Firms that check landfills, gas plants and farm land for leaks need a folding industrial quadcopter drone with a gas sensor. One person carries it by car, sets it up on grass and flies a grid. The brand sells online and replaces damaged parts by post, so the aircraft must survive parcel handling, and a broken arm or leg must not condemn the rest.

The sensor must breathe air that the propellers have not stirred. A second instrument, bought separately, hangs under the nose. Both instruments use the trade's twist-lock coupling: 36 mm body, four M3 on a 46 mm circle, 13.6 V, 4 A.

The maker has moulding, casting, machining, sheet metal, composites, rubber and electronics suppliers, a tool room, a paint line and its own assembly hall.

| Need | Target or limit |
|---|---|
| Volume | 20,000 a year |
| Take-off mass | 9 kg at most |
| Payload, gas sensor and its mounts included | 2.7 kg |
| Flight with the gas sensor only | 45 min |
| Footprint folded by hand, no tools | 650 x 500 mm |
| Air intake above the propellers | 450 mm or more |
| Sideways knock on the intake | 5 N |
| Second instrument | 0.9 kg, 200 mm tall |
| Hand push on a folded arm's end | 60 N |
| Landing | 3 g at 9 kg |
| Battery fault | enough power left to land at 9 kg |
| Weather | IP45, -20 to 50 °C |
| Works cost, batteries and sensor included | 2,800 euros |

# The design

**What sizes the aircraft**

At 9 kg the four rotors lift 88 N. I ask each for 42 N at full throttle, 168 N in all, which is 1.9 times the weight and leaves a reserve for gusts and climbing. That 42 N at the end of the longer arm is the main structural load. The others are the 3 g landing, the push on a folded arm and the knock on the intake.

**1. Rotors as large as the spacing allows**

Motors stand at x 262, y ±372 and x -304, y ±322. Front and rear motors are 568 mm apart, so 533 mm propellers pass with about 40 mm between tips. At 9 kg their ideal hover power is 561 W. Propellers of 450 mm would need 665 W, 18% more.

The motors hang under the arms. This leaves the tops of the pods free for antennas, and puts the propellers about 225 mm above the ground.

**2. Direct drive**

A 120 KV motor gives 0.08 N m per ampere. Hover takes 0.5 N m at 2,900 rpm. At 9 kg this grows to 0.5 x 9/6.8 = 0.66 N m, against 0.7 lasting. That is 6% on an estimate, so the motor's heat at 50 °C has to be worked out. The peak is 15 A x 0.08 = 1.2 N m at 4,500 rpm. A gearbox would add wear and noise for torque that the motor already has.

Two flanged 6 x 15 x 5 bearings carry each shaft. A collar passes the lift straight to the lower one.

**3. Two batteries, not one**

One 548 Wh pack would be simpler, but its failure drops the aircraft. Two packs of 274 Wh feed the power board through ideal diodes. At 9 kg the shafts take 0.66 N m x 349 rad/s x 4 = 921 W. At 85% efficiency and 44 V that is 25 A from the surviving pack, below its 40 A fuse.

The packs slide in on rails. The upper tongue is 8.1 mm wide and the lower rail gap 5.4, so a pack enters one way up only. One quarter-turn latch holds both, and a Hall switch bars take-off unless it is shut. Warming foils serve the cold limit.

**4. Arms that fold past each other**

Each arm turns 108° about a pin. With four upright pins the front and rear tubes would cross at the same height. The rear pins therefore lean 22°, which lifts the folded rear motors about 105 mm. On that lean roughly 0.45 kg at 287 mm pulls with up to 0.47 N m. Polyurethane rings beside the hinge tongue hold 1.1 N m.

A spring plunger 14 mm from the pin would be quicker to lock, but 0.1 mm of play there becomes 2.3 mm at the motor. I use a threaded sleeve that bridges the hinge and seats on a 20° cone. Turned by hand with 3 N m, it presses with 250 N and takes out the play. It needs five turns.

The folded arm stops on a horn that presses on the root's side with a lever of about 14 mm. A 60 N push on the pod's end makes 60 x 361/14 = 1.5 kN there.

**5. Stiff arm tubes**

The arms are 22 x 18 carbon tubes. Full thrust bends the longer one with 42 x 260 = 10.9 N m where it leaves the hinge end; over 577 mm³ that is 19 MPa. Stiffness decides the wall. With about 0.4 kg at the tip and 90 GPa, the longer arms' first mode would be near 55 Hz, above the 48 Hz of hover at 6.8 kg. A 1 mm wall would bring it to about 42 Hz. At 9 kg, however, hover rises to about 56 Hz and would meet that mode. The longer tubes are therefore of stiffer carbon: 135 GPa gives 55 x √(135/90) = 67 Hz, at a higher price. This sum leaves out the give of hinges and castings, so vibration at 9 kg is to be tested.

**6. Lift the intake, not the sensor**

The sensor box sits over the nose on damping balls. Its top is only about 300 mm above the propellers. Raising the whole box would put its mass on a tall stalk, so an 8 mm carbon mast carries just the intake hose. Ending upward, the hose would reach 510 mm above the propellers but take in rain. It therefore turns back down through a second eye in the mast's head, and its mouth lies about 475 mm above their hubs. The exhaust is a short hose under the box, also facing down. The filter before the pump has a water-repelling membrane. A 5 N knock bends the mast with 5 x 282 = 1.4 N m, or 41 MPa.

**7. Legs and lower mount**

The lower coupling ends 232 mm above the ground. The legs splay 25° and screw off by hand for packing and replacement. A 3 g landing puts 132 N on each; at a 102 mm lever, where it leaves its plug, the 20 x 18 strut sees 50 MPa.

**8. Keeping weather out and heat moving**

Foam gaskets at belly and deck are squeezed from 3 to 2 mm by solid stops. Seams of nose, pods and box get sealant. The radio computer makes 15 W. A 40 mm fan of 11 m³/h blows through a rubber duct closed off from the electronics; at free flow the air warms 4 K. The motors stay open and drain downward.

**How it is made**

At 20,000 a year and 2,800 euros, tools pay and long milling does not.

- Frame, arm roots, hinge ends, leg sockets, pods, motor bases, bells and propeller hubs: die-cast AZ91D magnesium, machined only where they fit other parts. A380 aluminium would be cheaper and stiffer, but about 0.55 kg heavier. Magnesium corrodes against carbon and stainless steel, so the castings are conversion coated after machining, then painted; tubes are set in glue, screws, rivets and pins in sealant or thread lock, and the motors' shafts and bearings in retaining compound.
- Covers and pack cases: moulded PC-ABS, with draft and nearly even walls. Antenna covers and sensor box: ASA.
- Blades, lock sleeves, spine, bulkhead and brackets: moulded PA6-GF30. Two spars carry the blade's neck, because a solid neck of that depth would form voids.
- Flat plates: blanked from 6061 sheet and anodised. Shafts: turned and ground.
- Bought: carbon tubes, stators and magnet rings, bearings, cells, cameras, couplings, pump and CO2 cell.

**Wires**

Power, signal and antenna leads run inside the arms, past the hinge pin. Three loose turns in each tube hold over 40 mm of slack; folding draws 20. The upper coupling's lead runs outside, up the right flank, in a clip.

**Order of assembly**

1. Fit spine, bulkhead with its electronics, nose and power board to the frame.
2. Fit deck tray, cameras, gasket and deck cover.
3. Build each arm complete with motor and drive board. Screw its root to the frame, then pin the arm in and connect it. The deck cover is lifted once more to plug in the rear arms' satellite leads.
4. Close the belly; fit lower mount and legs.
5. Fit upper mount, sensor, mast and hoses, then propellers.
6. Slide in the packs and fit the latch.

In service one clip and pin free an unlocked arm. Before that, lower mount and belly come off to reach its leads, and a rear arm has one more lead in the deck. The wires are potted in the root's grommet, so that is renewed too.

**Check against the brief**

- Volume: not shown. The tooling suits it, but cavities and cycle times for 160,000 blades a year have to be worked out.
- Take-off mass and payload: missed on the present estimate. The budget is 6.8 kg with the sensor, which allows 2.7 kg of payload within 9 kg. With aluminium castings of about 1.6 kg the parts would add up to about 7.5 kg, which leaves about 2.0 kg. Magnesium is a third lighter and saves about 0.55 kg. The parts then add up to about 6.95 kg, wires not counted, which leaves 2.55 kg at most. Lighter cells must save the rest, and the sum has to be done again with them and the wires.
- 45 minutes: missed on the present estimate. Hover takes 607 W at the shafts at 6.8 kg, and 607 x (6.95/6.8)^1.5 = 627 W at 6.95 kg. At 85% efficiency 548 Wh then last about 44 minutes at most. Even 6.8 kg gives only 548 x 0.85/607 = 0.77 h to flat packs. To land with 15% left, 45 minutes at 6.8 kg take 607/0.85 x 0.75/0.85 = 630 Wh, electronics not counted. Each stack must also shed half of the 150 g above 6.8 kg, from 1,160 to 1,085 g. That is 315 Wh from 1,085 g, or at least 290 Wh/kg against the present 236, and more once the wires are weighed. A cell that does this, fits the case and still gives 25 A has to be found, and will be dearer. The model still has the present cells and must not be released with them.
- Folded footprint: met, about 580 x 440 mm with blades, against 650 x 500.
- Intake height: met only at rest. The rotors' tilt lifts their highest tips by 266.5 x sin 4.24° = 19.7 mm, which leaves about 455 mm against 450. The blades' upward bend in flight has to be worked out and the mast lengthened to suit. That the air there is unstirred is still to be measured.
- 5 N knock: to be tested at the deck inserts.
- Second instrument: height met, with 232 mm free against 200; mass met, at 6.95 + 0.9 = 7.85 kg before wires, against 9; its 0.9 kg counts against the reduced payload.
- Couplings: sizes met, 36 mm and four M3 on 46 mm; their shared 13.6 V, 4 A supply must grow if each is to draw 4 A.
- Parcel handling: not shown; needs drop tests in the packing.
- 60 N on a folded arm: to be tested. I estimate 260 MPa in the pin, against 450 proof; a push up or down has yet to be worked out.
- 3 g landing: to be tested, the struts' pin holes included.
- Battery fault: to be tested; the current is within the fuse. The switches that bridge the diodes in flight must open on a shorted pack before the good one's fuse blows.
- IP45 and temperature: to be tested. Rain can't fall into the hoses' mouths, which face down. A test jet of 12.5 l/min from a 6.3 mm nozzle leaves at 6.7 m/s and presses with 1,000 x 6.7²/2 = 22 kPa; the intake's filter holds back 50. The deck lies 27 mm under the exhaust, so no jet points straight into it, but splashes there belong to the test, as does the pump's flow through the filter.
- Cost: not costed. Die casting, moulding and blanking serve it; magnesium and the stiffer tubes raise it, as better cells will.

Weak spots still open: all hub screws have right-hand threads and rely on thread lock under both directions of rotation, which an endurance run must prove before release; some mouldings have sharp inside corners, which need radii before tools are cut.

Weak spot still to be tested: the wires' sleeve bends tightly at the hinge, and a power wire broken there stops a rotor in flight. The power wires are therefore finely stranded, in thin silicone, but have yet to prove themselves over a life of folding.

design.py (build123d, millimetres) builds the pieces and their assembly, and ends with product, the parts list, where each made piece names the folder of its shop programs. Its other words: bodies: what moves as one, the first standing still; joins: how the copies of a body hold; joints: a tree, each at 0 in the pose drawn; stops: copies that meet at the end of a range; cables: drawn only; order: each copy with the way it comes from, and how far; show: about six seconds of the product at work; bends: pressed aside as the other moves; yearly: how many are made in a year; spec: the ratings, loads, sizes and flows of such a product; drives: what moves each axis; tools: tool points with their payload; balances: it walks, flies, swims or balances. Part 1 of 4:

FILE: design.py
"""Folding industrial quadcopter with twin packs and a gas sampling box. x forward, y left, z up."""
import math
from functools import cache

from build123d import *


# ---------------------------------------------------------------- general
WALL = 2.2  # moulded covers
DRAFT = 1.5
CLEAR_M3, CORE_M3, CORE_M2 = 3.4, 2.5, 1.6
PILOT, SMALL_PILOT, SMALL_CLEAR = 2.3, 1.75, 2.4  # for 2.9 and 2.2 thread-forming screws
BOSS, SMALL_BOSS = 6.4, 5.2
INSERT_D, INSERT_L = 4, 5  # M3 heat-set insert
GASKET_T, GASKET_GAP, GASKET_W = 3, 2, 3.3  # self-adhesive closed-cell EPDM foam, squeezed 33%
LIP_IN, LIP_W, LIP_H = 3.7, 1.3, 1.8  # the lip that a gasket is laid round
BOARD_T = 1.6
GLUE = 0.15  # on the diameter of bonded tubes

# ---------------------------------------------------------------- arms
ARM_Z = 286
FRONT_MOTOR, FRONT_HEADING, FRONT_REACH = (262, 372), 60, 329  # reach: hinge to motor
REAR_MOTOR, REAR_HEADING, REAR_REACH = (-304, 322), 125, 287
REAR_ROLL = 22  # the rear pins lean, so these arms fold up over the front ones
ARM_FOLD = 108  # the tongue's horn lands on the root's side; the rear arms lie there past centre
FRONT_PARK, REAR_PARK = 196, 148  # heading of the folded blades, from their arm
TUBE_D, ARM_WALL, TUBE_WALL = 22, 2, 1  # the arms' first bending mode lies above the rotors' speed in hover
TUBE_SOCKET_D, RIVET_D, RIVET_HOLE, RIVET_HEAD, RIVET_SEAT = 26, 3.2, 3.3, 5.6, 12.6
HINGE_RIVET_X, POD_RIVET_X = 62.5, -33.5  # a rivet at each end of a tube sets the motor's cant and backs up the glue
ROOT_L, ROOT_W, ROOT_H, ROOT_END = 40, 26, 28, 15
FLANGE_W, FLANGE_H, FLANGE_T = 42, 30, 4
SPIGOT_D, SPIGOT_L, ROOT_BORE = 22, 3, 18
ROOT_PITCH = (34, 18)
PIN_D, PIN_Y, PIN_GRIP, PIN_GROOVE, PIN_PLAY = 5, 6, 29, 4, 0.5  # pin, fork, tongue and bushes
FORK_W, FORK_BACK, FORK_END, FORK_R, FORK_WEB, LOOM_RELIEF = 16.2, -6.5, -9.1, 4.2, 3.5, 3
TONGUE_T, TONGUE_SIDE, CHANNEL_W = 14, 9.5, 9.4
HORN_X, HORN_Y, HORN_LAND = 16, 19, 3  # the folded arm's stop, just short of the sleeve's mouth
HORN_TIP_R, HORN_THROAT_R, HORN_BACK_R = 1, 2, 4
BUSH_D, BUSH_L, KNUCKLE_D, KNUCKLE_T = 7, 5, 9, 15.9
DRAG_CORD = 1.5  # a ring each side of the tongue, squeezed 27%, holds a folded arm with 1.1 N m
NOSE_D, NOSE_END = 30, 32
LOCK_THREAD, LOCK_PITCH, LOCK_START, LOCK_END = 30, 2, 46.5, 57.5  # M30 x 2 drives the sleeve onto the root's cone
LOCK_RELIEF, CONE_X, CONE_ANGLE = 27.2, 20, 20
SLEEVE_X, SLEEVE_L, SLEEVE_D, SLEEVE_BORE = 17, 41, 36, 30.35
SLEEVE_THREAD_L, SLEEVE_TRAVEL, SLEEVE_RIBS = 10, 17.5, 12
BARREL_X, BARREL_END, TUBE_START = 33, 69, 40
RING_X, RING_BORE, RING_CORD, RING_GROOVE = 39.5, 26, 2, 26.8  # greased, squeezed 11%
LOOM_D, LOOM_LANE = 6.6, -3.1  # the sleeved wires beside the knuckle, potted where they pass the grommet
POWER_LANE, SIGNAL_LANE = 1.1, -1.7  # of the wires in that sleeve
GRIP_BACK, GRIP_L, COIL_R = 82, 10, 7.5  # their clamp, from the motor, and their loose turns

# ---------------------------------------------------------------- pods
POD_L, POD_W, POD_R, POD_X, POD_TOP, POD_WALL = 54, 44, 13, 5, 14, 1.6
SEAT_Z, SEAT_T = -18, 3
MOTOR_LEAN, MOTOR_CANT = 3, 3  # inward, and about the tube for yaw
SOCKET_END, TUBE_END, BAND_D, BAND_END = -40, -21.5, 27.8, -27.5
CAP_T, POD_TAP, CAP_SCREWS = 3.4, 5.5, [(0, 21), (0, -21)]
HEAT_PAD_D, HEAT_PAD_T = 20, 3  # leads the drive's 4.5 W peak into the casting with 2 K/W
LAMP_W, LAMP_H, LAMP_Z = 13, 21, -2
DRIVE_L, DRIVE_W, DRIVE_R, DRIVE_Z = 47, 35, 9, -6
DRIVE_HOLES = [(16.5, -10.5), (-6, 14)]
DRIVE_PADS = {"plus": (-20.5, -1.5), "minus": (-20.5, -7), "bus": (-15.5, 10), "U": (-9, -15), "V": (-1, -15), "W": (7, -15)}
STICK_H, STICK_WALL = 68, 1.5
STICK_FOOT, STICK_TIP = (25, 18, 18.5), (15, 12, 22.5)  # length, width, middle
STRIP_L, STRIP_W, STRIP_T, STRIP_X = 50, 7, 0.8, 22
NECK_D, NECK_H, NECK_X = 25, 12, 18
DOME_D, DOME_TOP_D, DOME_H, DISH_H = 46, 39, 39, 4

# ---------------------------------------------------------------- motors, from the seat down
MOTOR_D, MOTOR_H, SKIRT_Z = 66, 33, -12.5
MOTOR_PCD, PHASE_HOLE, PHASE_HOLE_D = 28, (0, -16), 7
STATOR_D, STATOR_H, STATOR_BORE, STATOR_Z, SLOTS = 60, 9, 20, -16, 24
MAGNETS, MAGNET_T, AIR_GAP, YOKE_TOP, YOKE_Z = 28, 1.5, 0.3, -13.5, -29
YOKE_BORE = STATOR_D + 2 * (AIR_GAP + MAGNET_T)
SHAFT_D, BEARING_D, BEARING_W, BEARING_FLANGE, BEARING_LIP = 6, 15, 5, 17, 1.2  # F696
BALL_D, BALL_PCD = 2.4, (SHAFT_D + BEARING_D) / 2
BEARING_SEAT = BEARING_D - 0.008  # a light press, with retaining compound for the warm motor
JOURNAL_D = SHAFT_D - 0.01
RECESS_D, RECESS_Z, POST_Z = 19, -5.5, STATOR_Z - STATOR_H
SHAFT_SEAT, SHAFT_COLLAR, SHAFT_GROOVE, SHAFT_TOP, SHAFT_END = 7, 8.6, 5, -1, -36
BELL_HUB_Z, WAVE_GAP, CLIP_T = -27, 0.7, 0.7
CLIP_Z = RECESS_Z + BEARING_LIP + WAVE_GAP

# ---------------------------------------------------------------- propellers, 533 x 254
PIVOT_R, PIVOT_D, PIVOT_THREAD, HUB_SCREWS = 21, 5, 6, [(0, 8), (0, -8)]
PIVOT_SEAT, PIVOT_FIT = 2, 5.05  # the shoulder is carried in hub and clamp plate: 740 N at 4,500 rpm
HUB_T, HUB_H, CLAMP_T, BLADE_EYE, BLADE_T, THRUST_T = 5, 15, 2, 15, 8.3, 1
BLADE_Z, PIVOT_TOP = -(HUB_T + THRUST_T + BLADE_T / 2), PIVOT_SEAT + PIVOT_THREAD - HUB_T
BLADE_FOLD, CAMBER, BLADE_EDGE = (-122, 126), 0.04, 0.7
# from the pivot, chord, thickness, pitch angle
BLADE_ROWS = [(1, 14.4, 3.8, 0), (22, 19, 4.1, 6), (42, 33, 4.3, 18), (64, 46, 4, 22), (95, 45, 3.6, 19),
              (135, 39, 3, 14.5), (175, 32, 2.4, 11.5), (210, 25, 1.9, 10), (233, 18, 1.5, 9), (245.5, 10, 1.2, 8.5)]
# two spars run out of the eye and carry the neck: 19 MPa in hover, 37 at full thrust; a solid neck as deep would void
SPAR_Y, SPAR_W, SPAR_DEPTHS = 3.9, 3.8, (8.1, 7.5, 5.6, 2.2)

# ---------------------------------------------------------------- frame and belly
FRAME_Z, FRAME_H, FRAME_WALL, FRAME_TOP, FRAME_STOCK = 266, 40, 2.5, 2, 0.9
SEAT_HALF, SEAT_WALL, SEAT_CUT, SEAT_R = 23, 6.8, 72, 8.5
WAIST_Y, WAIST_X, SHOULDER_X = 52, (11, -70), 21
FRAME_SCREW_DEPTH, POWER_SCREW_DEPTH, PILOT_DEPTH = 8.5, 5.5, 8.5
BELLY_T, BELLY_DEPTH, BELLY_PAN, BELLY_X = 2, 9, (156, 76), -42
SIDE_SCREWS = [(x, s * y) for x, y in ((40, 57.5), (-60, 45.5), (-94, 57.5)) for s in (1, -1)]
POST_SCREWS = [(66, 22), (66, -22)]
TAIL_SCREWS = [(-129, 22), (-129, -22)]
POWER_L, POWER_W, POWER_X, POWER_Z, POWER_PITCH = 120, 76, -42, 31, (110, 66)
POWER_PLUGS = {"pack 1": (50, -17), "pack 2": (50, 17), "packs": (40, 0), "control": (54, 0),
               "arm 1": (22, 32), "arm 2": (22, -32), "arm 3": (-53, -14), "arm 4": (-53, 14),
               "bus 1": (37, 32), "bus 2": (37, -32), "bus 3": (-42, -32), "bus 4": (-42, 32),
               "gimbal": (5, -31), "payload": (5, 31), "port": (-16, 31), "core": (-16, -31)}
HATCH = (30, 88, 41)  # cable way between frame and nose: length, width, middle
DOWN_LOOK_X, LOW_BEACON_X = -62, 10  # underside
BREATHER_D, BREATHER_HOLE, BREATHER_AT = 10, 5, (-95, 20)
GROMMET_HOLE, BELLY_GROMMETS, LEAD_D = 6, [(-37, 26), (-37, -26), (-37, 14)], 3.5
THIN_LEAD_D, CLIP_X, CLIP_HEIGHT, CLIP_S = 1.8, 41.5, 387, 12

# ---------------------------------------------------------------- packs, spine, latch
BAY_Z, BAY_H, BAY_REAR, BAY_FRONT = FRAME_Z + FRAME_H, 96, -142, 20
PACK_L, PACK_W, PACK_H, PACK_Y, PACK_WALL = 161.6, 60, 90.6, 38, 2
STEP_H, DIRECTOR_H = 1.2, 0.4  # the case's step joint, and the ridge on it that the ultrasonic weld melts down
RAIL_H, RAIL_W, RAIL_REAR, RAIL_FRONT, FLARE_L, FLARE_W = 2.5, 2.2, -126, 16, 9, 2.5
LOWER_GAP, UPPER_GAP, WING_Y = 5.4, 8.4, 55  # the upper tongue is the wider, so a pack goes in one way up only
TONGUE_REAR, TONGUE_TIP, TONGUE_POINT, TONGUE_RAMP = -69, 73, 14, 6
PACK_X, PACK_Z = (BAY_REAR + BAY_FRONT) / 2, RAIL_H + PACK_H / 2
CELLS, CELL_L, CELL_H, CELL_T, CELL_X = 12, 127, 84, 4.05, -9.5  # foam on both faces lets the stack swell 10%
PACK_BOARD, PACK_BOARD_X = (PACK_W - 2 * PACK_WALL - 0.4, 78), 64.5
PACK_PADS = {"plus": (-14, 32), "minus": (-16, -32), "cells": (8, 26), "heater": (13, 34), "gauge": (0, 34)}
PLUG_W, PLUG_H, CONTACT_PITCH, CONTACT_EAR, GAUGE_W, GAUGE_H = 12, 26, 33, 8, 12, 44
BLADES_AT, TAIL_D, TAIL_HOLE = [(0, 10 - 4 * k) for k in range(6)], 2.2, 2.4
SPINE_W, SPINE_WALL, SPINE_SCREWS = 14, 2.5, [(-112, 0), (-56, 0), (0, 0)]
LATCH_L, LATCH_W, LATCH_H, LATCH_TURN, LATCH_SHOULDER = 54, 15.6, 10, 90, 6
LATCH_LIFT, LATCH_RAMP, LATCH_GAP = 0.35, 25, 0.8  # it climbs out of its detents against the wave washer: 10 N at the tip
PEG_R, PEG_D, PEG_L, PEG_DEPTH = 5.6, 3, 8, 6.2
MAGNET_AT, SENSE_AT, SENSE_L, SENSE_HOLE = (8.6, -4.4), (5.2, -5.4), 8, (-125, -5.7)  # the switch finds the magnet only while the latch is shut

# ---------------------------------------------------------------- nose
NOSE_HALF, SEAM_X, NOSE_FRONT, NOSE_WALL = 63.5, 48, 96, 2.5
NOSE_CORNERS = [(58, 63), (NOSE_FRONT, 41)]
BROW_X, BROW_W, BROW_H = 106, 100, 20
BULKHEAD_SCREWS = [(26.5, 52), (26.5, -52)]
CHIN_SCREWS, BROW_SCREWS = [(91, 31), (91, -31)], [(101, 40), (101, -40)]
STACK_Z = BAY_H / 2
CONTROL_BOARD, CONTROL_PITCH, CONTROL_X, CONTROL_EDGE = (84, 80), (76, 70), 40, 36  # its sockets face the two hatches
CONTROL_PLUGS = {"inertial": (-6, CONTROL_EDGE), "receiver": (-19, CONTROL_EDGE), "button": (18, CONTROL_EDGE), "beacon 1": (7, CONTROL_EDGE),
                 "power": (-4, -CONTROL_EDGE), "latch": (-21, -CONTROL_EDGE), "beacon 2": (13, -CONTROL_EDGE), "fan": (23, -CONTROL_EDGE), "core": (33, 0)}
CORE_SIZE, CORE_LID, CORE_PITCH, CORE_X, CORE_T = (106, 54), (86, 50), (98, 44), 56, 5
SINK_L, SINK_H, SINK_BASE, SINK_FIN, SINK_FINS, SINK_PITCH = 60, 44, 3, 10, 6, 48
FAN_S, FAN_T, FAN_P, FAN_BORE, FAN_HUB, FAN_X, FAN_Z = 40, 10, 32, 37.4, 21, 77, 46
DUCT_X, DUCT_H, DUCT_WALL, DUCT_SQUEEZE, FAN_LEAD = 59.5, 51, 2, 0.4, (92.6, 10)

# ---------------------------------------------------------------- sensor deck
DECK_Z, TRAY_T, DECK_H, DECK_BEVEL = BAY_Z + BAY_H, 2.5, 26, 5
DECK_FRONT, DECK_REAR, DECK_HALF = 109, -137, 62
DECK_CORNERS = [(DECK_FRONT, 56), (66, DECK_HALF), (-78, DECK_HALF), (-90, 57), (DECK_REAR, 57)]
COVER_Z, WELL_H = TRAY_T + GASKET_GAP, 2.6
COVER_SCREWS = [(x, s * y) for x, y in ((74, 48), (2, PACK_Y), (-112, PACK_Y)) for s in (1, -1)]
LOOK_Z, END_BASE, SIDE_BASE, UP_BASE, SIDE_LOOK_X, UP_LOOK_X, RANGER_Y = 12, 90, 114, 60, -10, -96, 6
GLASS_D, GLASS_T, GLASS_SEAT, EYE_D = 10, 0.8, 0.9, 7.5
BEZEL_W, BEZEL_H, BEZEL_T, PANEL_SIZE, PANEL_X, PANEL_T = 15, 13.4, 0.7, (150, 44), -7, 0.6
EAR_BACK, EAR_IN, EAR_T, EAR_Z, EAR_OUT, EAR_DOWN = 16.5, 14, 1.6, 8, 10, 8
BEACON_D, BEACON_X, PORT_AT, PORT_SIZE, BUTTON_AT, BUTTON_D = 12, -37, (-68, -32), (28, 9), (-68, 32), 12
IMU_X, RECEIVER_X, MODULE_EAR = -12, -66, 20
DECK_HATCH = (44, 56, 54)

# ---------------------------------------------------------------- legs
LEG_X, LEG_SPLAY, SKID_Y, SKID_L, SKID_D, PAD_D, PAD_L = -22, 25, 198, 344, 16, 24, 38
STRUT_D, STRUT_START, MOUTH = 20, 15, 268  # along the leg from the skid
LEG_THREAD, LEG_PITCH, LEG_THREAD_L = 28, 1.5, 15  # M28 x 1.5
SOCKET_D, SOCKET_H, SOCKET_BORE, SOCKET_DEPTH = 34, 45, 22, 33
LEG_FLANGE, LEG_SCREW_PITCH = (54, 34), (44, 20)
PLUG_L, PLUG_RIM, PLUG_RIM_T, PLUG_NECK, PLUG_NECK_L, PLUG_BORE = 31, 26, 3, 23, 26, 17
KEY_D, KEY_SEAT, KEY_Z, KEY_L = 4, 3.97, 20, 32  # a leg that misses its key stays 13 short, and the collar finds no thread
STRUT_PIN_D, PLUG_PIN_Z, TEE_PIN_Z = 3, -17, 31  # cross pins set the skid fore and aft and back up the glue
COLLAR_D, COLLAR_TOP, COLLAR_THREAD, COLLAR_END = 32, 14.8, 11, -9
COLLAR_MOUTH = 29.25  # rides on an O-ring, which keeps it from shaking loose
TEE_L, TEE_D, TEE_H = 56, 21.5, 45

# ---------------------------------------------------------------- payload mounts
DECK_TOP = DECK_Z + DECK_H
TRUSS_Y, TRUSS_POSTS, TRUSS_TIP, TRUSS_H, TRUSS_W = 38, (28, 92), 124, 23, 7.5
MOUNT_X, MOUNT_SPAN, PLATE_T = 100, 104, 2
DAMPER_D, DAMPER_H, DAMPER_NECK = 16, 18, 8
COUPLING_D, COUPLING_FLANGE, COUPLING_T, COUPLING_PCD, ADAPTER_H, ADAPTER_PCD = 36, 54, 4, 46, 7, 30
GIMBAL_X, SPIDER_SPAN, SPIDER_DROP, SPIDER_T, SPIDER_HUB, SPIDER_KNEE, BOOM_T = 107, 112, 26, 3, 29, 68, 3

# ---------------------------------------------------------------- gas sensor
BOX_L, BOX_W, BOX_R, BOX_H, LID_H, BOX_PITCH = 140, 88, 14, 30, 6, (118, 67)
BOX_Z = DECK_TOP + TRUSS_H + 2 * PLATE_T + DAMPER_H + COUPLING_T + ADAPTER_H
HOSE_D, HOSE_BORE, HOSE_BEND, BARB_D, BARB_L = 6, 4, 10, 4.08, 6  # the barbs' ridges are left off
INLET_Y, OUTLET_Y, FITTING_X, BARB_Z, HEX_H = -24, 4, -56, 6, 3
GAS_Z = BARB_Z + BARB_L + HOSE_BEND
FILTER_X, FILTER_L, PUMP_X, PUMP_L, GAS_CELL_X, GAS_CELL_L, RETURN_X = -22, 24, 24, 24, 3, 74, 60
LOGGER_L, LOGGER_W, LOGGER_Y, LOGGER_Z, LOGGER_HOLES = 100, 22, 28, 8, [(46, 0), (-46, 0)]
LOGGER_PLUGS = {"supply": (-36, -6), "pump": (10, -6), "sensor": (-4, -6), "antenna": (39, 4)}
MAST_AT, MAST_D, MAST_TOP, MAST_SEAT, MAST_PITCH, FOOT_H, HEAD_H = (19, -49), 8, 731, 4.5, 24, 21, 26
PUCK_AT, PUCK_S, PUCK_H, CROWN_AT = (-22, 40), 30, 13, (-5, 18)
BOX_GROMMET = (-57, 20)
HEAD_TURN, HEAD_EYES, INLET_TURN, TIE_Z, LOOP_Z = -40, (9.4, 37.4), -70, (634, 674), 458
OUTLET_DROP = 26  # the exhaust ends under the box, facing down


# ================================================================ sketches and features
ALONG_X, ALONG_Y = Plane.YZ.location, Plane.ZX.location  # sketched as (y, z) and as (z, x)
FLIP = Rot(180, 0, 0)


def sin(angle):
    return math.sin(math.radians(angle))


def cos(angle):
    return math.cos(math.radians(angle))


def tan(angle):
    return math.tan(math.radians(angle))


def grid(length, width, x=0, y=0):
    return [(x + i * length / 2, y + j * width / 2) for i in (1, -1) for j in (1, -1)]


def circle_of(d, count=4, start=45):
    return [(d / 2 * cos(start + 360 * k / count), d / 2 * sin(start + 360 * k / count)) for k in range(count)]


def both_sides(half):
    return half + [(x, -y) for x, y in reversed(half)]


def rect(w, h, r=0, at=((0, 0),)):
    with BuildSketch() as s:
        with Locations(*at):
            RectangleRounded(w, h, r) if r else Rectangle(w, h)
    return s.sketch


def disc(d, at=((0, 0),)):
    with BuildSketch() as s:
        with Locations(*at):
            Circle(d / 2)
    return s.sketch


def outline(corners, r=0, grow=0):
    with BuildSketch() as s:
        Polygon(*corners, align=None)
        if grow:
            offset(amount=grow, kind=Kind.INTERSECTION)
        if r:
            fillet(s.vertices(), r)
    return s.sketch


def prism(sketch, start, end, draft=0, on=Location()):
    """The sketch at height start, drawn to end; it narrows on the way by the draft."""
    solids = [Solid.extrude(face, (0, 0, abs(end - start))) for face in sketch.faces()]
    solids = Compound([s.draft(s.faces().filter_by(Plane.XY, reverse=True), Plane.XY, draft) for s in solids] if draft else solids)
    return on * Pos(0, 0, start) * (solids if end > start else solids.mirror(Plane.XY))


def pad(sketch, start, end, draft=0, on=Location()):
    add(prism(sketch, start, end, draft, on))


def pocket(sketch, start, end, draft=0, on=Location()):
    add(prism(sketch, start, end, draft, on), mode=Mode.SUBTRACT)


def trim(sketch, start, end, draft=0, on=Location()):
    add(prism(sketch, start, end, draft, on), mode=Mode.INTERSECT)


def turned(profile, on=Location()):
    """The profile (radius, height) revolved about z."""
    with BuildPart() as p:
        with BuildSketch(Plane.XZ):
            Polygon(*profile, align=None)
        revolve(axis=Axis.Z)
    return on * p.part


def blind_taps(places, start, depth):
    """M3 holes upward from start, drilled three pitches past the thread."""
    pocket(disc(3, places), start, start + depth)
    pocket(disc(CORE_M3, places), start, start + depth + 1.5)


def screw_bosses(places, root, top, small=False, on=Location()):
    """Bosses with pilot holes for thread-forming screws."""
    height = abs(top - root)
    pad(disc((SMALL_BOSS if small else BOSS) + 2 * height * tan(0.6), places), root, top, 0.6, on)
    depth = min(height, 6 if small else 9.5)
    pocket(disc(SMALL_PILOT + 0.05 if small else PILOT + 0.1, places), top, top + math.copysign(depth, root - top), 0.6, on)


def boss_cores(places, outside, top):
    """Tall bosses are cored from outside, to 1.5 short of the pilot hole."""
    return prism(disc(3.6, places), outside, top - 11, 0.6)


def spot(place, x=0, y=0, z=0):
    return [round(v, 3) for v in (place * Pos(x, y, z)).position]


def way(place, x=0, y=0, z=0):
    return [round(v, 6) for v in ((place * Pos(x, y, z)).position - place.position).normalized()]


# ================================================================ skeleton
class Arm:
    """The places along one arm. side: 1 left, -1 right; spin: 1 anticlockwise from above."""

    def __init__(self, number, front, side, spin, blade_heading):
        (x, y), heading = (FRONT_MOTOR, FRONT_HEADING) if front else (REAR_MOTOR, REAR_HEADING)
        self.number, self.front, self.side, self.spin = number, front, side, spin
        self.name = f"{'front' if front else 'rear'} {'left' if side > 0 else 'right'}"
        self.reach = FRONT_REACH if front else REAR_REACH
        tip = Pos(x, side * y, ARM_Z) * Rot(0, 0, side * heading)
        lean, upright = 0 if front else REAR_ROLL, front == (side > 0)
        self.seat = tip * Pos(-self.reach - ROOT_L, 0, 0)
        self.hinge = tip * Pos(-self.reach, 0, 0) * Rot(lean if upright else 180 - lean, 0, 0)  # folds toward its +y
        self.pin = self.hinge * Pos(0, PIN_Y, 0) * (Location() if upright else FLIP)
        self.pod = tip * Rot(spin * MOTOR_CANT, 0, 0)
        self.tube, self.tube_l = self.hinge * Pos(TUBE_START, 0, 0) * ALONG_X, self.reach + TUBE_END - TUBE_START
        self.rivets = [self.hinge * HINGE_RIVET, self.pod * POD_RIVET]
        self.cap = self.pod * Pos(0, 0, POD_TOP)
        self.drive = self.pod * Pos(POD_X, 0, DRIVE_Z)
        self.motor = self.pod * MOTOR_SEAT
        self.rotor = self.motor * Rot(0, 0, blade_heading - side * heading)
        self.hub = self.rotor * Pos(0, 0, -MOTOR_H)
        self.trail = side * heading - blade_heading - 90  # rotor angle at which the folded blades point outward
        self.park = self.trail + side * (FRONT_PARK if front else REAR_PARK)
        self.pivots = [self.hub * Rot(0, 0, turn) * Pos(PIVOT_R, 0, 0) for turn in (0, 180)]


HINGE_RIVET, POD_RIVET = (Pos(x, RIVET_SEAT, 0) * ALONG_Y for x in (HINGE_RIVET_X, POD_RIVET_X))
MOTOR_SEAT = Pos(0, 0, SEAT_Z) * Rot(0, -MOTOR_LEAN, 0)
ARMS = [Arm(1, True, -1, 1, -16), Arm(2, True, 1, -1, 36), Arm(3, False, 1, 1, -62), Arm(4, False, -1, -1, 32)]
FRONT_ARMS, REAR_ARMS = ARMS[:2], ARMS[2:]
FRAME, BAY, DECK = Pos(0, 0, FRAME_Z), Pos(0, 0, BAY_Z), Pos(0, 0, DECK_Z)
BELLY = FRAME * Pos(0, 0, -GASKET_GAP)
ARM_SEATS = [FRAME.inverse() * arm.seat for arm in ARMS]
LEG_SEATS = [Pos(LEG_X, s * WAIST_Y, ARM_Z - FRAME_Z) * Rot(0, 0, s * 90) for s in (1, -1)]
FEET = [Pos(LEG_X, 0, PAD_D / 2) * Rot(0, 0, turn) * Pos(0, SKID_Y, 0) * Rot(LEG_SPLAY, 0, 0) for turn in (0, 180)]
LEGS = [foot * Pos(0, 0, MOUTH) for foot in FEET]
LEG_BACK = LEGS[0].inverse() * FRAME * LEG_SEATS[0] * ALONG_X  # the flange's seat, seen from the socket's mouth
PACKS = [BAY * Pos(PACK_X, s * PACK_Y, PACK_Z) for s in (1, -1)]
LATCH_SEAT = Plane((BAY_REAR, 0, PACK_Z), (0, -1, 0), (-1, 0, 0)).location
LOOK_IN = (LOOK_Z - COVER_Z) * tan(DRAFT)
END_LOOKS = [Pos(DECK_FRONT - LOOK_IN, 0, LOOK_Z) * ALONG_X, Pos(DECK_REAR + LOOK_IN, 0, LOOK_Z) * Rot(0, 0, 180) * ALONG_X]
SIDE_LOOKS = [Pos(SIDE_LOOK_X, s * (DECK_HALF - LOOK_IN), LOOK_Z) * Rot(0, 0, s * 90) * ALONG_X for s in (1, -1)]
LEVEL_LOOKS = [(look, END_BASE) for look in END_LOOKS] + [(look, SIDE_BASE) for look in SIDE_LOOKS]
UP_LOOK = Pos(UP_LOOK_X, 0, DECK_H) * Rot(0, 0, 90)
DOWN_LOOK = Pos(DOWN_LOOK_X, 0, -BELLY_DEPTH) * FLIP
PILOT_LOOK = Pos(BROW_X, 0, BAY_H - BROW_H / 2) * ALONG_X
SPIDER_SCREWS = sorted((GIMBAL_X + x, y) for x, y in circle_of(COUPLING_PCD))  # the rear two go on into the frame
END_SCREWS = SPIDER_SCREWS[:2] + TAIL_SCREWS
BELLY_SCREWS = END_SCREWS + SIDE_SCREWS + POST_SCREWS
FRAME_SCREWS = SPINE_SCREWS + BULKHEAD_SCREWS + CHIN_SCREWS
PEGS = circle_of(2 * PEG_R, 2)
DRIVE_SCREWS = [(x + POD_X, y) for x, y in DRIVE_HOLES]
PIVOTS = [(PIVOT_R, 0), (-PIVOT_R, 0)]
TRUSS_SCREWS = [(x, s * TRUSS_Y) for s in (1, -1) for x in TRUSS_POSTS]
MAST_SCREWS = [(MAST_AT[0] + s * MAST_PITCH / 2, MAST_AT[1]) for s in (1, -1)]
CONTACT_SCREWS = grid(2 * PACK_Y, CONTACT_PITCH, 0, PACK_Z)
MODULE_SCREWS = [(x, s * MODULE_EAR) for x in (IMU_X, RECEIVER_X) for s in (1, -1)]
PUMP_SCREWS = [(PUMP_X + 9 * s, INLET_Y + 12.5 * s) for s in (1, -1)]
GAS_CELL_SCREWS = [(GAS_CELL_X + x, OUTLET_Y - 11.5) for x in (-28, 19)]


def eyes(base):
    """Two cameras, and the ranger's sender and receiver between them."""
    return [(x, 0) for x in (-base / 2, -RANGER_Y, RANGER_Y, base / 2)]


def level_ears(look, base):
    return [tuple(spot(look, s * (base / 2 - EAR_IN), 0, -EAR_BACK)[:2]) for s in (1, -1)]


def flat_ears(base):
    return [(s * (base / 2 + EAR_OUT), 0) for s in (1, -1)]


def windows(places, look):
    pocket(disc(GLASS_D + 0.2, places), 1, -GLASS_SEAT, on=look)
    pocket(disc(EYE_D, places), 0, -2.9, 1, look)


def rails(gap):
    """A pair for each pack, flared at the mouth."""
    inner = [(RAIL_FRONT, gap / 2), (RAIL_REAR + FLARE_L, gap / 2), (RAIL_REAR, gap / 2 + FLARE_W)]
    with BuildSketch() as rail:
        add(outline([(x, y + RAIL_W) for x, y in inner] + inner[::-1], 0.7))
        mirror(about=Plane.XZ)
    with BuildSketch() as s:
        with Locations((0, PACK_Y), (0, -PACK_Y)):
            add(rail.sketch)
    return s.sketch


def gasket_lip(plan, z):
    with BuildPart() as lip:
        pad(plan(-LIP_IN), z, z + LIP_H, 3)
        pocket(plan(-LIP_IN - LIP_W), z + LIP_H, z, 3)
    return lip.part


def rivet_hole(on):
    """Countersunk at 90 degrees."""
    add(turned([(0, 0.5), (RIVET_HEAD / 2 + 0.5, 0.5), (RIVET_HOLE / 2, (RIVET_HOLE - RIVET_HEAD) / 2), (RIVET_HOLE / 2, -3), (0, -3)], on),
        mode=Mode.SUBTRACT)


def hatch(size):
    return rect(size[0], size[1], 5, [(size[2], 0)])


# ================================================================ centre frame and belly
def frame_plan(grow=0):
    front, rear = ([tuple(spot(seat, 0, s * SEAT_HALF)[:2]) for s in (-1, 1)] for seat in ARM_SEATS[1:3])
    waist = [(SHOULDER_X, front[1][1]), *((x, WAIST_Y) for x in WAIST_X)]
    return outline(both_sides(front + waist + rear), 6 + grow, grow)


def frame_room():
    under = FRAME_H - FRAME_TOP
    with BuildPart() as room:
        pad(frame_plan(FRAME_STOCK - FRAME_WALL), 0, under, DRAFT)
        for seat in ARM_SEATS + LEG_SEATS:
            pocket(rect(2 * SEAT_WALL, 56, 3), under, -1, DRAFT, Pos(0, 0, FRAME_Z - ARM_Z) * seat)
        fillet(room.edges().group_by(Axis.Z)[-1], 1)
        pocket(rect(20, 9, 4, [(x + math.copysign(5.5, x), y) for x, y in END_SCREWS]), under, -1, DRAFT)
        pocket(rect(9, 20, 4, [(x, y + math.copysign(5.5, y)) for x, y in SIDE_SCREWS]), under, -1, DRAFT)
        pocket(disc(8.6, POST_SCREWS), under, -1, DRAFT)
        pocket(disc(7.5, grid(*POWER_PITCH, POWER_X)), under, POWER_Z, 3)
        pocket(rect(2.6, 140, 0, [(x, 0) for x in (-76, LEG_X)]), under, under - 4, 3)  # cross ribs
        pocket(rect(3, 140, 0, [(POST_SCREWS[0][0], 0)]), under, under - 6, 3)
    return room.part


@cache
def frame_casting():
    with BuildPart() as p:
        pad(frame_plan(FRAME_STOCK), 0, FRAME_H, 1)
        add(frame_room(), mode=Mode.SUBTRACT)
        pad(rails(LOWER_GAP), FRAME_H, FRAME_H + RAIL_H, 3)
        pocket(hatch(HATCH), FRAME_H, FRAME_H - FRAME_TOP, 5)
    return p.part


def root_patterns():
    return [FRAME.inverse() * arm.hinge * Pos(-ROOT_L, 0, 0) * ALONG_X for arm in ARMS]


def make_centre_frame():
    with BuildPart() as p:
        add(frame_casting())
        for seat in ARM_SEATS + LEG_SEATS:  # six seats, milled upright in one set-up
            pocket(rect(20, SEAT_CUT, SEAT_R, [(10, 0)]), -FRAME_H, FRAME_H, on=seat)
        for pattern in root_patterns():
            pocket(disc(SPIGOT_D), 1, -SEAT_WALL - 1, on=pattern)
            pocket(disc(3, grid(*ROOT_PITCH)), 1, -SEAT_WALL - 1, on=pattern)
        for seat in LEG_SEATS:
            pocket(disc(3, grid(*LEG_SCREW_PITCH)), 1, -SEAT_WALL - 1, on=seat * ALONG_X)
        blind_taps(BELLY_SCREWS, 0, FRAME_SCREW_DEPTH)
        blind_taps(grid(*POWER_PITCH, POWER_X), POWER_Z, POWER_SCREW_DEPTH)
        pocket(disc(CLEAR_M3, FRAME_SCREWS), FRAME_H, FRAME_H - FRAME_TOP)
        pocket(disc(GROMMET_HOLE, [SENSE_HOLE]), FRAME_H, FRAME_H - FRAME_TOP)
    return p.part


def make_belly_cover():
    with BuildPart() as p:
        pad(frame_plan(), 0, -BELLY_T, 3)
        pad(rect(*BELLY_PAN, 16, [(BELLY_X, 0)]), -BELLY_T, -BELLY_DEPTH, 30)
        pocket(rect(BELLY_PAN[0] - 2.6, BELLY_PAN[1] - 2.6, 14.7, [(BELLY_X, 0)]), 0, WALL - BELLY_DEPTH, 30)
        fillet(p.edges().group_by(Axis.Z)[1], 1.5)
        fillet(p.edges().group_by(Axis.Z)[0], 3.5)
        add(gasket_lip(frame_plan, 0))
        pad(disc(6, BELLY_SCREWS), 0, GASKET_GAP)  # stops that set the gasket's squeeze
        pocket(disc(CLEAR_M3 + 0.2, BELLY_SCREWS), GASKET_GAP, -BELLY_T)
        windows(eyes(UP_BASE), DOWN_LOOK)
        screw_bosses(flat_ears(UP_BASE), -WALL, -EAR_DOWN, True, DOWN_LOOK)
        pocket(disc(BEACON_D + 0.2, [(LOW_BEACON_X, 0)]), -BELLY_DEPTH, WALL - BELLY_DEPTH)
        pocket(disc(GROMMET_HOLE, BELLY_GROMMETS), -BELLY_DEPTH, WALL - BELLY_DEPTH)
        pocket(disc(BREATHER_HOLE, [BREATHER_AT]), -BELLY_DEPTH, WALL - BELLY_DEPTH)
    return p.part


def gasket(plan):
    with BuildPart() as p:
        pad(plan(0), 0, GASKET_T)
        pocket(plan(-GASKET_W), 0, GASKET_T)
    return p.part


def make_belly_gasket():
    return gasket(frame_plan)


# ================================================================ pack bay
def make_spine():
    length, half = BAY_FRONT - BAY_REAR - 0.4, SPINE_W / 2
    bay_l, bay_h = (length - SPINE_WALL) / 4, (BAY_H - SPINE_WALL) / 2
    bays = [(SPINE_WALL / 2 + (j + 0.5) * bay_h, BAY_REAR + SPINE_WALL / 2 + (i + 0.5) * bay_l) for i in range(4) for j in range(2)]
    with BuildPart() as p:
        pad(outline(both_sides([(BAY_REAR + length - 0.3, half), (BAY_REAR, half)]) + [(BAY_REAR + length, 0)]), 0, BAY_H)
        for s in (1, -1):
            pocket(rect(bay_h - SPINE_WALL, bay_l - SPINE_WALL, 2, bays), s * half, s * SPINE_WALL / 2, 1, ALONG_Y)
        for x, y in SPINE_SCREWS:
            for end in (Pos(x, y, 0), Pos(x, y, BAY_H) * FLIP):
                add(turned([(0, 1), (BOSS / 2, 1), (BOSS / 2, 10), (0, 11)], end))
                pocket(disc(PILOT), 0, PILOT_DEPTH, on=end)
        add(turned([(0, -1), (5, -1), (5, -11), (0, -12)], LATCH_SEAT))
        for right, up in PEGS:
            pad(rect(6.4, 7, 0.8, [(PACK_Z + up, BAY_REAR + 4.2)]), 0, math.copysign(half - 0.2, -right), 1, ALONG_Y)
        pocket(disc(5), 0, -9.5, on=LATCH_SEAT)  # M4 heat-set insert
        pocket(disc(PEG_D - 0.08, PEGS), 0, -PEG_DEPTH, on=LATCH_SEAT)
        pocket(rect(2 * SPINE_WALL + 2, 10, 0, [(0, SENSE_HOLE[0])]), -half, -SPINE_WALL / 2, 1, ALONG_Y)  # room for the grommet of the switch's lead
        pad(rect(9, 16, 2, [(0, LATCH_L / 2 + 10)]), 0, 1.2, 15, LATCH_SEAT)  # tab above the latch
    return p.part


def latch_tracks():
    """The spine's pins end the quarter turn, and drop into a ramped detent at each end."""
    with BuildSketch() as slots:
        with BuildLine(mode=Mode.PRIVATE):
            swing = CenterArc((0, 0), PEG_R, -LATCH_TURN / 2 + 1, LATCH_TURN - 2)
        with PolarLocations(0, 2):
            SlotArc(swing, PEG_D + 0.2)
    floor, flat = PEG_L - PEG_DEPTH + 0.1, PEG_D / 2 - 0.45
    detent = turned([(0, floor), (flat, floor), (flat + 0.6 / tan(LATCH_RAMP), floor - 0.6), (0, floor - 0.6)])
    with BuildPart() as p:
        pad(slots.sketch, 0, PEG_L - PEG_DEPTH - LATCH_LIFT)
        with PolarLocations(PEG_R, 4, LATCH_TURN / 2):
            add(detent)
        trim(slots.sketch, 0, floor)
    return p.part


def make_pack_latch():
    with BuildPart() as p:
        pad(rect(LATCH_L, LATCH_W, 5), 0, LATCH_H, 2)
        fillet(p.edges().group_by(Axis.Z)[-1], 1)
        pad(rect(1.6, LATCH_W - 5, 0.7, [(s * x, 0) for x in (13, 17, 21) for s in (1, -1)]), LATCH_H, LATCH_H + 0.7, 15)  # grip ribs
        pocket(rect(16, LATCH_W - 4.6, 2.6, [(16.6, 0), (-16.6, 0)]), 0, LATCH_H - 2.5, 2)
        pad(disc(6, [MAGNET_AT]), LATCH_H - 2, 0, 1)
        pocket(disc(2.8, [MAGNET_AT]), 0, LATCH_H - 2.5, 1)
        pocket(disc(4.1, [MAGNET_AT]), 0, 2.5)  # magnet
        pocket(disc(PIVOT_D + 0.2), 0, LATCH_H)
        pocket(disc(11.4), LATCH_H, LATCH_SHOULDER - LATCH_GAP, 1)
        add(latch_tracks(), mode=Mode.SUBTRACT)
    return p.part


def pack_plan(inset=0):
    return rect(PACK_L - 2 * inset, PACK_H - 2 * inset, 7 - inset)


def pack_notches():
    """For the socket and the gauge, whose flanges are sealed in with glue."""
    return [prism(rect(8, height + 0.9, 0, [(s * PACK_L / 2, 0)]), -2, width / 2 + 0.05, 2.5)
            for s, width, height in ((1, PLUG_W, PLUG_H), (-1, GAUGE_W, GAUGE_H))]


def pack_tongue(side, gap):
    """Half a tongue, pointed and ramped so that it finds its rails."""
    root, top, half = PACK_H / 2 - 0.5, PACK_H / 2 + RAIL_H - 0.3, gap / 2 - 0.15
    corners = [(TONGUE_REAR, root), (TONGUE_TIP, root), (TONGUE_TIP - TONGUE_RAMP, top), (TONGUE_REAR + 2, top)]
    with BuildPart() as p:
        pad(outline([(x, side * y) for x, y in corners][::side]), 0, half, 1)
        pocket(outline([(0.3, TONGUE_TIP), (half, TONGUE_TIP - TONGUE_POINT), (half, TONGUE_TIP)]), -PACK_H, PACK_H, on=ALONG_Y)
    return p.part


def pack_half(up):
    """Half a pack case, open at z = 0; up: the sign of y at the pack's top."""
    half, floor = PACK_W / 2, PACK_W / 2 - PACK_WALL
    with BuildPart() as room:
        pad(pack_plan(PACK_WALL), 0, floor, 1)
        fillet(room.edges().group_by(Axis.Z)[-1], 3)
        for x in (CELL_X - CELL_L / 2 - 1.1, CELL_X + CELL_L / 2 + 1.1):  # fences for the cells
            pocket(rect(1.6, 60, 0, [(x, 0)]), floor, floor - 8.5, 1)
        for x in (PACK_BOARD_X - 0.85, PACK_BOARD_X + BOARD_T + 0.85):  # slot for the board
            pocket(rect(1.6, PACK_H, 0, [(x, 0)]), floor, floor - 2.5)
        pocket(rect(4, 8, 0, [(PACK_BOARD_X + BOARD_T / 2, s * (PACK_BOARD[1] / 2 + 4.1)) for s in (1, -1)]), floor, floor - 2.5)
    with BuildPart() as p:
        pad(pack_plan(), 0, half, 1)
        fillet(p.edges().group_by(Axis.Z)[-1], 5)
        add([pack_tongue(up, UPPER_GAP), pack_tongue(-up, LOWER_GAP)])
        add(room.part, mode=Mode.SUBTRACT)
    return p.part


def make_pack_shell():
    step = PACK_WALL / 2
    with BuildPart() as rim:
        pad(pack_plan(step), 0, -STEP_H)
        pad(pack_plan(step + 0.15), -STEP_H, -STEP_H - DIRECTOR_H, 35)
        pocket(pack_plan(step + 0.55), -STEP_H - DIRECTOR_H, -STEP_H, 35)
        pocket(pack_plan(PACK_WALL), 0, -STEP_H)
    with BuildPart() as p:
        add([pack_half(1), rim.part])
        add(pack_notches(), mode=Mode.SUBTRACT)
    return p.part


def make_pack_cover():
    with BuildPart() as p:
        add(pack_half(-1))
        pocket(pack_plan(PACK_WALL / 2 - 0.08), 0, STEP_H)
        add(pack_notches(), mode=Mode.SUBTRACT)
    return p.part


# ================================================================ nose
def bulkhead_room(wall=NOSE_WALL):
    with BuildPart() as room:
        pad(rect(2 * (NOSE_HALF - wall), BAY_H - 2 * wall, 2, [(0, BAY_H / 2)]), SEAM_X, BAY_FRONT + wall, 1, ALONG_X)
        fillet(room.edges().group_by(Axis.X)[0], 1)
    return room.part


def bulkhead_cores():
    return [prism(disc(3.2, grid(*pitch, 0, STACK_Z)), BAY_FRONT, top - 8, 1, ALONG_X) for pitch, top in ((CONTROL_PITCH, CONTROL_X), (CORE_PITCH, SEAM_X))]


def make_bulkhead():
    inside = BAY_FRONT + NOSE_WALL
    with BuildPart() as p:
        pad(outline(both_sides([(SEAM_X, NOSE_HALF), (BAY_FRONT, NOSE_HALF - 0.5)])), 0, BAY_H)
        fillet(p.edges().filter_by(Axis.Z).group_by(Axis.X)[0], 3.5)
        add(bulkhead_room(), mode=Mode.SUBTRACT)
        for x, y in BULKHEAD_SCREWS:
            pad(rect(BOSS, 9.5, 1, [(y, 5.5), (y, BAY_H - 5.5)]), inside, x + BOSS / 2, 1, ALONG_X)
        pocket(disc(PILOT, BULKHEAD_SCREWS), 0, PILOT_DEPTH)
        pocket(disc(PILOT, BULKHEAD_SCREWS), BAY_H, BAY_H - PILOT_DEPTH)
        pocket(hatch(HATCH), 0, NOSE_WALL + 1, 2)
        pocket(hatch(DECK_HATCH), BAY_H, BAY_H - NOSE_WALL - 1, 2)
        pocket(rect(PLUG_W + 0.4, PLUG_H + 0.4, 0.6, [(PACK_Y, PACK_Z), (-PACK_Y, PACK_Z)]), BAY_FRONT, inside, 1, ALONG_X)
        screw_bosses(CONTACT_SCREWS, inside, BAY_FRONT + CONTACT_EAR, True, ALONG_X)
        screw_bosses(grid(*CONTROL_PITCH, 0, STACK_Z), inside, CONTROL_X, True, ALONG_X)
        screw_bosses(grid(*CORE_PITCH, 0, STACK_Z), inside, CORE_X, True, ALONG_X)
        add(bulkhead_cores(), mode=Mode.SUBTRACT)
    return p.part


def nose_plan(wall):
    return outline(both_sides(NOSE_CORNERS[::-1] + [(SEAM_X - 10, NOSE_HALF + 0.5)]), 6 - wall, -wall)

def nose_body(wall=0):
    """The nose with its brow; with a wall, the room in it."""
    back, brow = SEAM_X - 10, BROW_W / 2
    with BuildPart() as visor:
        pad(outline(both_sides([(BROW_X, brow), (back, brow + 2)]), 5 - wall, -wall), 0, BAY_H)
        trim(outline([(BAY_H, back), (BAY_H, BROW_X + 5), (BAY_H - BROW_H + 0.5, BROW_X + 5), (BAY_H - BROW_H - 6, back)], 0, -wall),
             -NOSE_HALF, NOSE_HALF, on=ALONG_Y)
    with BuildPart() as p:
        pad(nose_plan(wall), 0, BAY_H)
        add(visor.part)
        trim(rect(4 * NOSE_HALF, BAY_H - 2 * wall, 0, [(0, BAY_H / 2)]), SEAM_X, BROW_X + 1, 0.6 if wall else 0, ALONG_X)
    return p.part


def nose_vents():
    intake = rect(30, 2.6, 1.2, [(0, FAN_Z + 5 * k) for k in range(-2, 3)])
    exhaust = rect(11, 2.6, 1.2, [(s * 52, STACK_Z - DUCT_H / 2 + 1.3 + 5 * k) for k in range(9) for s in (1, -1)])  # the lowest drain the duct
    return [prism(intake, NOSE_FRONT + 1, NOSE_FRONT - 3, 2, ALONG_X), prism(exhaust, NOSE_FRONT - 7, SEAM_X + 12, 0.6, ALONG_X)]


def make_nose_shell():
    with BuildPart() as p:
        add(nose_body())
        add(nose_body(NOSE_WALL), mode=Mode.SUBTRACT)
        add(nose_vents(), mode=Mode.SUBTRACT)
        pad(rect(BOSS, 9.5, 1, [(y, 5.5) for x, y in CHIN_SCREWS]), NOSE_FRONT - 1, CHIN_SCREWS[0][0] - BOSS / 2, 1, ALONG_X)
        pad(rect(BOSS, 9.5, 1, [(y, BAY_H - 5.5) for x, y in BROW_SCREWS]), BROW_X - 1, BROW_SCREWS[0][0] - BOSS / 2, 1, ALONG_X)
        pocket(disc(PILOT, CHIN_SCREWS), 0, PILOT_DEPTH)
        pocket(disc(PILOT, BROW_SCREWS), BAY_H, BAY_H - PILOT_DEPTH)
        pocket(hatch(HATCH), 0, NOSE_WALL + 1, 2)
        pocket(hatch(DECK_HATCH), BAY_H, BAY_H - NOSE_WALL - 1, 2)
        add(turned([(19.1, 0), (20.4, 0), (20.5, 6.5), (19, 6.5)], Pos(FAN_X + FAN_T, 0, FAN_Z) * ALONG_X))  # the fan draws outside air only
        screw_bosses(grid(FAN_P, FAN_P, 0, FAN_Z), NOSE_FRONT - NOSE_WALL, FAN_X + FAN_T, on=ALONG_X)
        windows([(0, 0)], PILOT_LOOK)
        screw_bosses(flat_ears(0), -NOSE_WALL, -EAR_DOWN, True, PILOT_LOOK)
    return p.part


def make_air_duct():
    """Grips the core module's lid and seals on the nose's wall, so that air and rain reach fan and heat sink only."""
    with BuildPart() as p:
        pad(nose_plan(NOSE_WALL - DUCT_SQUEEZE), -DUCT_H / 2 - DUCT_WALL, DUCT_H / 2 + DUCT_WALL)
        trim(rect(4 * NOSE_HALF, BAY_H), DUCT_X, NOSE_FRONT, on=ALONG_X)
        pocket(rect(4 * NOSE_HALF, DUCT_H), DUCT_X + DUCT_WALL, NOSE_FRONT, on=ALONG_X)
        pocket(rect(CORE_LID[0] - 2 * DUCT_SQUEEZE, CORE_LID[1] - 2 * DUCT_SQUEEZE, 2), DUCT_X, DUCT_X + DUCT_WALL, on=ALONG_X)
        pocket(rect(4, 1.6, 0, [(FAN_LEAD[0] + 1.2, FAN_LEAD[1])]), 0, -BAY_H)
    return p.part


# ================================================================ sensor deck
def deck_plan(grow=0):
    return outline(both_sides(DECK_CORNERS), 9 + grow, grow)


def make_deck_tray():
    with BuildPart() as p:
        pad(deck_plan(), TRAY_T, 0, 3)
        pad(rails(UPPER_GAP), 0, -RAIL_H, 3)
        wing = PACK_Y + UPPER_GAP / 2 + FLARE_W + 0.6  # these bar the way outside the rails
        pad(rect(RAIL_W, WING_Y - wing, 0.7, [(RAIL_REAR + 1.5, s * (WING_Y + wing) / 2) for s in (1, -1)]), 0, -RAIL_H, 3)
        add(gasket_lip(deck_plan, TRAY_T))
        screw_bosses(COVER_SCREWS, TRAY_T, DECK_H - WELL_H - WALL)
        add(boss_cores(COVER_SCREWS, 0, DECK_H - WELL_H - WALL), mode=Mode.SUBTRACT)
        screw_bosses([ear for look in LEVEL_LOOKS for ear in level_ears(*look)] + MODULE_SCREWS, TRAY_T, EAR_Z, True)
        pad(rect(130, 1.4, 0, [(-45, 29), (-45, -29)]), TRAY_T, TRAY_T + 3, 1)  # ribs
        pocket(disc(CLEAR_M3, SPINE_SCREWS + BULKHEAD_SCREWS + BROW_SCREWS), 0, TRAY_T)
        pocket(hatch(DECK_HATCH), 0, TRAY_T, 3)
    return p.part


def make_deck_gasket():
    return gasket(deck_plan)


def cover_body(wall=0):
    with BuildPart() as p:
        pad(deck_plan(-wall), COVER_Z, DECK_H - wall, DRAFT)
        chamfer(p.edges().group_by(Axis.Z)[-1], DECK_BEVEL - 0.6 * wall)
        fillet(p.edges().filter_by(Plane.XY).filter_by_position(Axis.Z, DECK_H / 2, DECK_H + 1), 3.2 - wall)
    return p.part


def make_deck_cover():
    under = DECK_H - WALL
    with BuildPart() as p:
        add(cover_body())
        add(cover_body(WALL), mode=Mode.SUBTRACT)
        pad(rect(*PANEL_SIZE, 9, [(PANEL_X, 0)]), DECK_H, DECK_H + PANEL_T, 45)
        pad(rect(UP_BASE + BEZEL_W, BEZEL_H, 3), 0, BEZEL_T, 5, UP_LOOK)
        for look, base in LEVEL_LOOKS:  # bezels round the eyes and the rangers
            pad(rect(BEZEL_W, BEZEL_H, 3, eyes(base)[::3]), 0.1 - WALL, BEZEL_T, 5, look)
            pad(rect(2 * RANGER_Y + BEZEL_W, BEZEL_H + 4, 3, [(0, -2)]), 0.1 - WALL, BEZEL_T, 5, look)
        pocket(deck_plan(2), 0, COVER_Z)
        pad(rect(48, 24, 1, [(MAST_AT[0], MAST_AT[1] + 2.8)]), under, under - 1.4, 10)  # spreads the mast's moment
        pad(disc(10, COVER_SCREWS), under, under - WELL_H, 3)
        pocket(disc(6.6, COVER_SCREWS), DECK_H, DECK_H - WELL_H, 3)
        pocket(disc(CLEAR_M3, COVER_SCREWS), DECK_H, under - WELL_H)
        pad(disc(8.2, TRUSS_SCREWS + MAST_SCREWS), under, DECK_H - INSERT_L - 3, 1)
        pocket(disc(INSERT_D, TRUSS_SCREWS + MAST_SCREWS), DECK_H, DECK_H - INSERT_L - 1.5)
        for look, base in LEVEL_LOOKS + [(UP_LOOK, UP_BASE)]:
            windows(eyes(base), look)
        screw_bosses(flat_ears(UP_BASE), -WALL, -EAR_DOWN, True, UP_LOOK)
        pocket(disc(BEACON_D + 0.2, [(BEACON_X, 0)]), DECK_H + PANEL_T, under)
        pocket(disc(BUTTON_D + 0.2, [BUTTON_AT]), DECK_H, under)
        pocket(rect(*PORT_SIZE, 3, [PORT_AT]), DECK_H, under)
    return p.part


def make_port_cover():
    with BuildPart() as p:
        pad(rect(PORT_SIZE[0] + 4, PORT_SIZE[1] + 4, 4), 0, 1.4, 20)
        pad(rect(6, 6, 2, [(-PORT_SIZE[0] / 2 - 3, 0)]), 0, 1.2, 10)  # finger tab
        pad(rect(PORT_SIZE[0] + 0.3, PORT_SIZE[1] + 0.3, 3.15), 0, -2)
        pocket(rect(PORT_SIZE[0] - 3.4, PORT_SIZE[1] - 3.4, 1.5), -2, 0, 3)
    return p.part


# ================================================================ arm hinges
def parted(w, h, r):
    """A rounded rectangle whose sides draw in above and below the parting."""
    edge = w / 2 - h / 2 * tan(DRAFT)
    with BuildSketch() as s:
        Polygon((w / 2, 0), (edge, h / 2), (-edge, h / 2), (-w / 2, 0), (-edge, -h / 2), (edge, -h / 2), align=None)
        fillet(s.vertices().filter_by(lambda v: abs(v.Y) > r), r)
    return s.sketch


def loom_relief():
    """A groove in the fork's back, so that the closing arm can't pinch its wires."""
    return prism(rect(4 * LOOM_RELIEF, CHANNEL_W + 0.6, 3, [(FORK_BACK + LOOM_RELIEF, 0)]), NOSE_END, FORK_END + FORK_WEB, 1, ALONG_X)


def cone_d(x):
    """The diameter of the lock's cone, so far along the arm."""
    return NOSE_D + 2 * (CONE_X - x) * tan(CONE_ANGLE)


def root_casting():
    r, collar, face = NOSE_D / 2, cone_d(SLEEVE_X - 0.5) / 2, FLANGE_T - ROOT_L
    crown = [(z, face + (ROOT_PITCH[1] / 2 - 1 - abs(z)) * tan(0.8)) for z in (-FLANGE_H, 0, FLANGE_H)]  # draft on the flange's face
    with BuildPart() as p:
        pad(parted(FLANGE_W, FLANGE_H, 7), -ROOT_L, face + 1, on=ALONG_X)
        pocket(outline(crown + [(0, 0)]), -FLANGE_W, FLANGE_W, on=ALONG_Y)
        pad(parted(ROOT_W, ROOT_H, 5), -ROOT_L, ROOT_END, on=ALONG_X)
        add(turned([(r, ROOT_END), (r + 4, ROOT_END - 2), (r + 4, ROOT_END)], ALONG_X), mode=Mode.SUBTRACT)
        pad(disc(SPIGOT_D - 0.1), -ROOT_L, -ROOT_L - SPIGOT_L, 3, ALONG_X)
        add(turned([(0, ROOT_END - 7), (r - 2.4, ROOT_END - 7), (collar, ROOT_END - 1.5), (collar, SLEEVE_X - 0.5), (r, CONE_X),
                    (r, NOSE_END - 1), (r - 0.7, NOSE_END), (0, NOSE_END)], ALONG_X))
        for s in (1, -1):
            pad(disc(11.5, [(0, PIN_Y)]), s * FORK_W / 2, s * PIN_GRIP / 2, 3)
        pocket(disc(ROOT_BORE), -ROOT_L - SPIGOT_L, FORK_END + 2, 2, ALONG_X)
        add(loom_relief(), mode=Mode.SUBTRACT)
    return p.part


def fork_slot(stock=0):
    return rect(FORK_W - 2 * stock, 60, FORK_R, [(0, FORK_END + stock + 30)])


def make_arm_root():
    with BuildPart() as p:
        add(root_casting())
        pocket(fork_slot(), ROOT_W, FORK_BACK, on=ALONG_Y)
        pocket(disc(PIN_D, [(0, PIN_Y)]), -PIN_GRIP, PIN_GRIP)
        pocket(disc(CLEAR_M3, grid(*ROOT_PITCH)), -ROOT_L, FLANGE_T - ROOT_L, on=ALONG_X)
    return p.part


def channel_room():
    """The wires' way along the tongue, past the knuckle."""
    with BuildPart() as p:
        pad(rect(CHANNEL_W, 44, 1, [(0, NOSE_END - 22)]), FORK_BACK - 1, TONGUE_SIDE - 2.8, 2, ALONG_Y)
        pocket(outline([(-15, 0.4), (4, 0.4), (11, 8), (-15, 8)]), -TONGUE_T, TONGUE_T)
    return p.part


def tongue_outline():
    """Folded, the horn's land lies flat on the root's side, and the shoulder stays clear of the fork's end."""
    tip, heel = [((ROOT_W / 2 - PIN_Y - (y - PIN_Y) * cos(ARM_FOLD)) / sin(ARM_FOLD), y) for y in (HORN_Y, HORN_Y - HORN_LAND)]
    with BuildSketch() as s:
        add(outline([(0, FORK_BACK), (BARREL_X + 5, FORK_BACK), (BARREL_X + 5, TONGUE_SIDE), (12.5, TONGUE_SIDE),
                     (5.5, 2 * PIN_Y), (-PIN_Y, 2 * PIN_Y), (-PIN_Y, 0)], 4.5))
        Polygon((heel[0], PIN_Y), (HORN_X, PIN_Y), (HORN_X, HORN_Y), tip, heel, align=None)
        for x, r in ((HORN_X, HORN_BACK_R), (heel[0], HORN_THROAT_R)):
            fillet(s.vertices().sort_by_distance((x, TONGUE_SIDE))[0], r)
        fillet(s.vertices().group_by(Axis.Y)[-1], HORN_TIP_R)
    return s.sketch
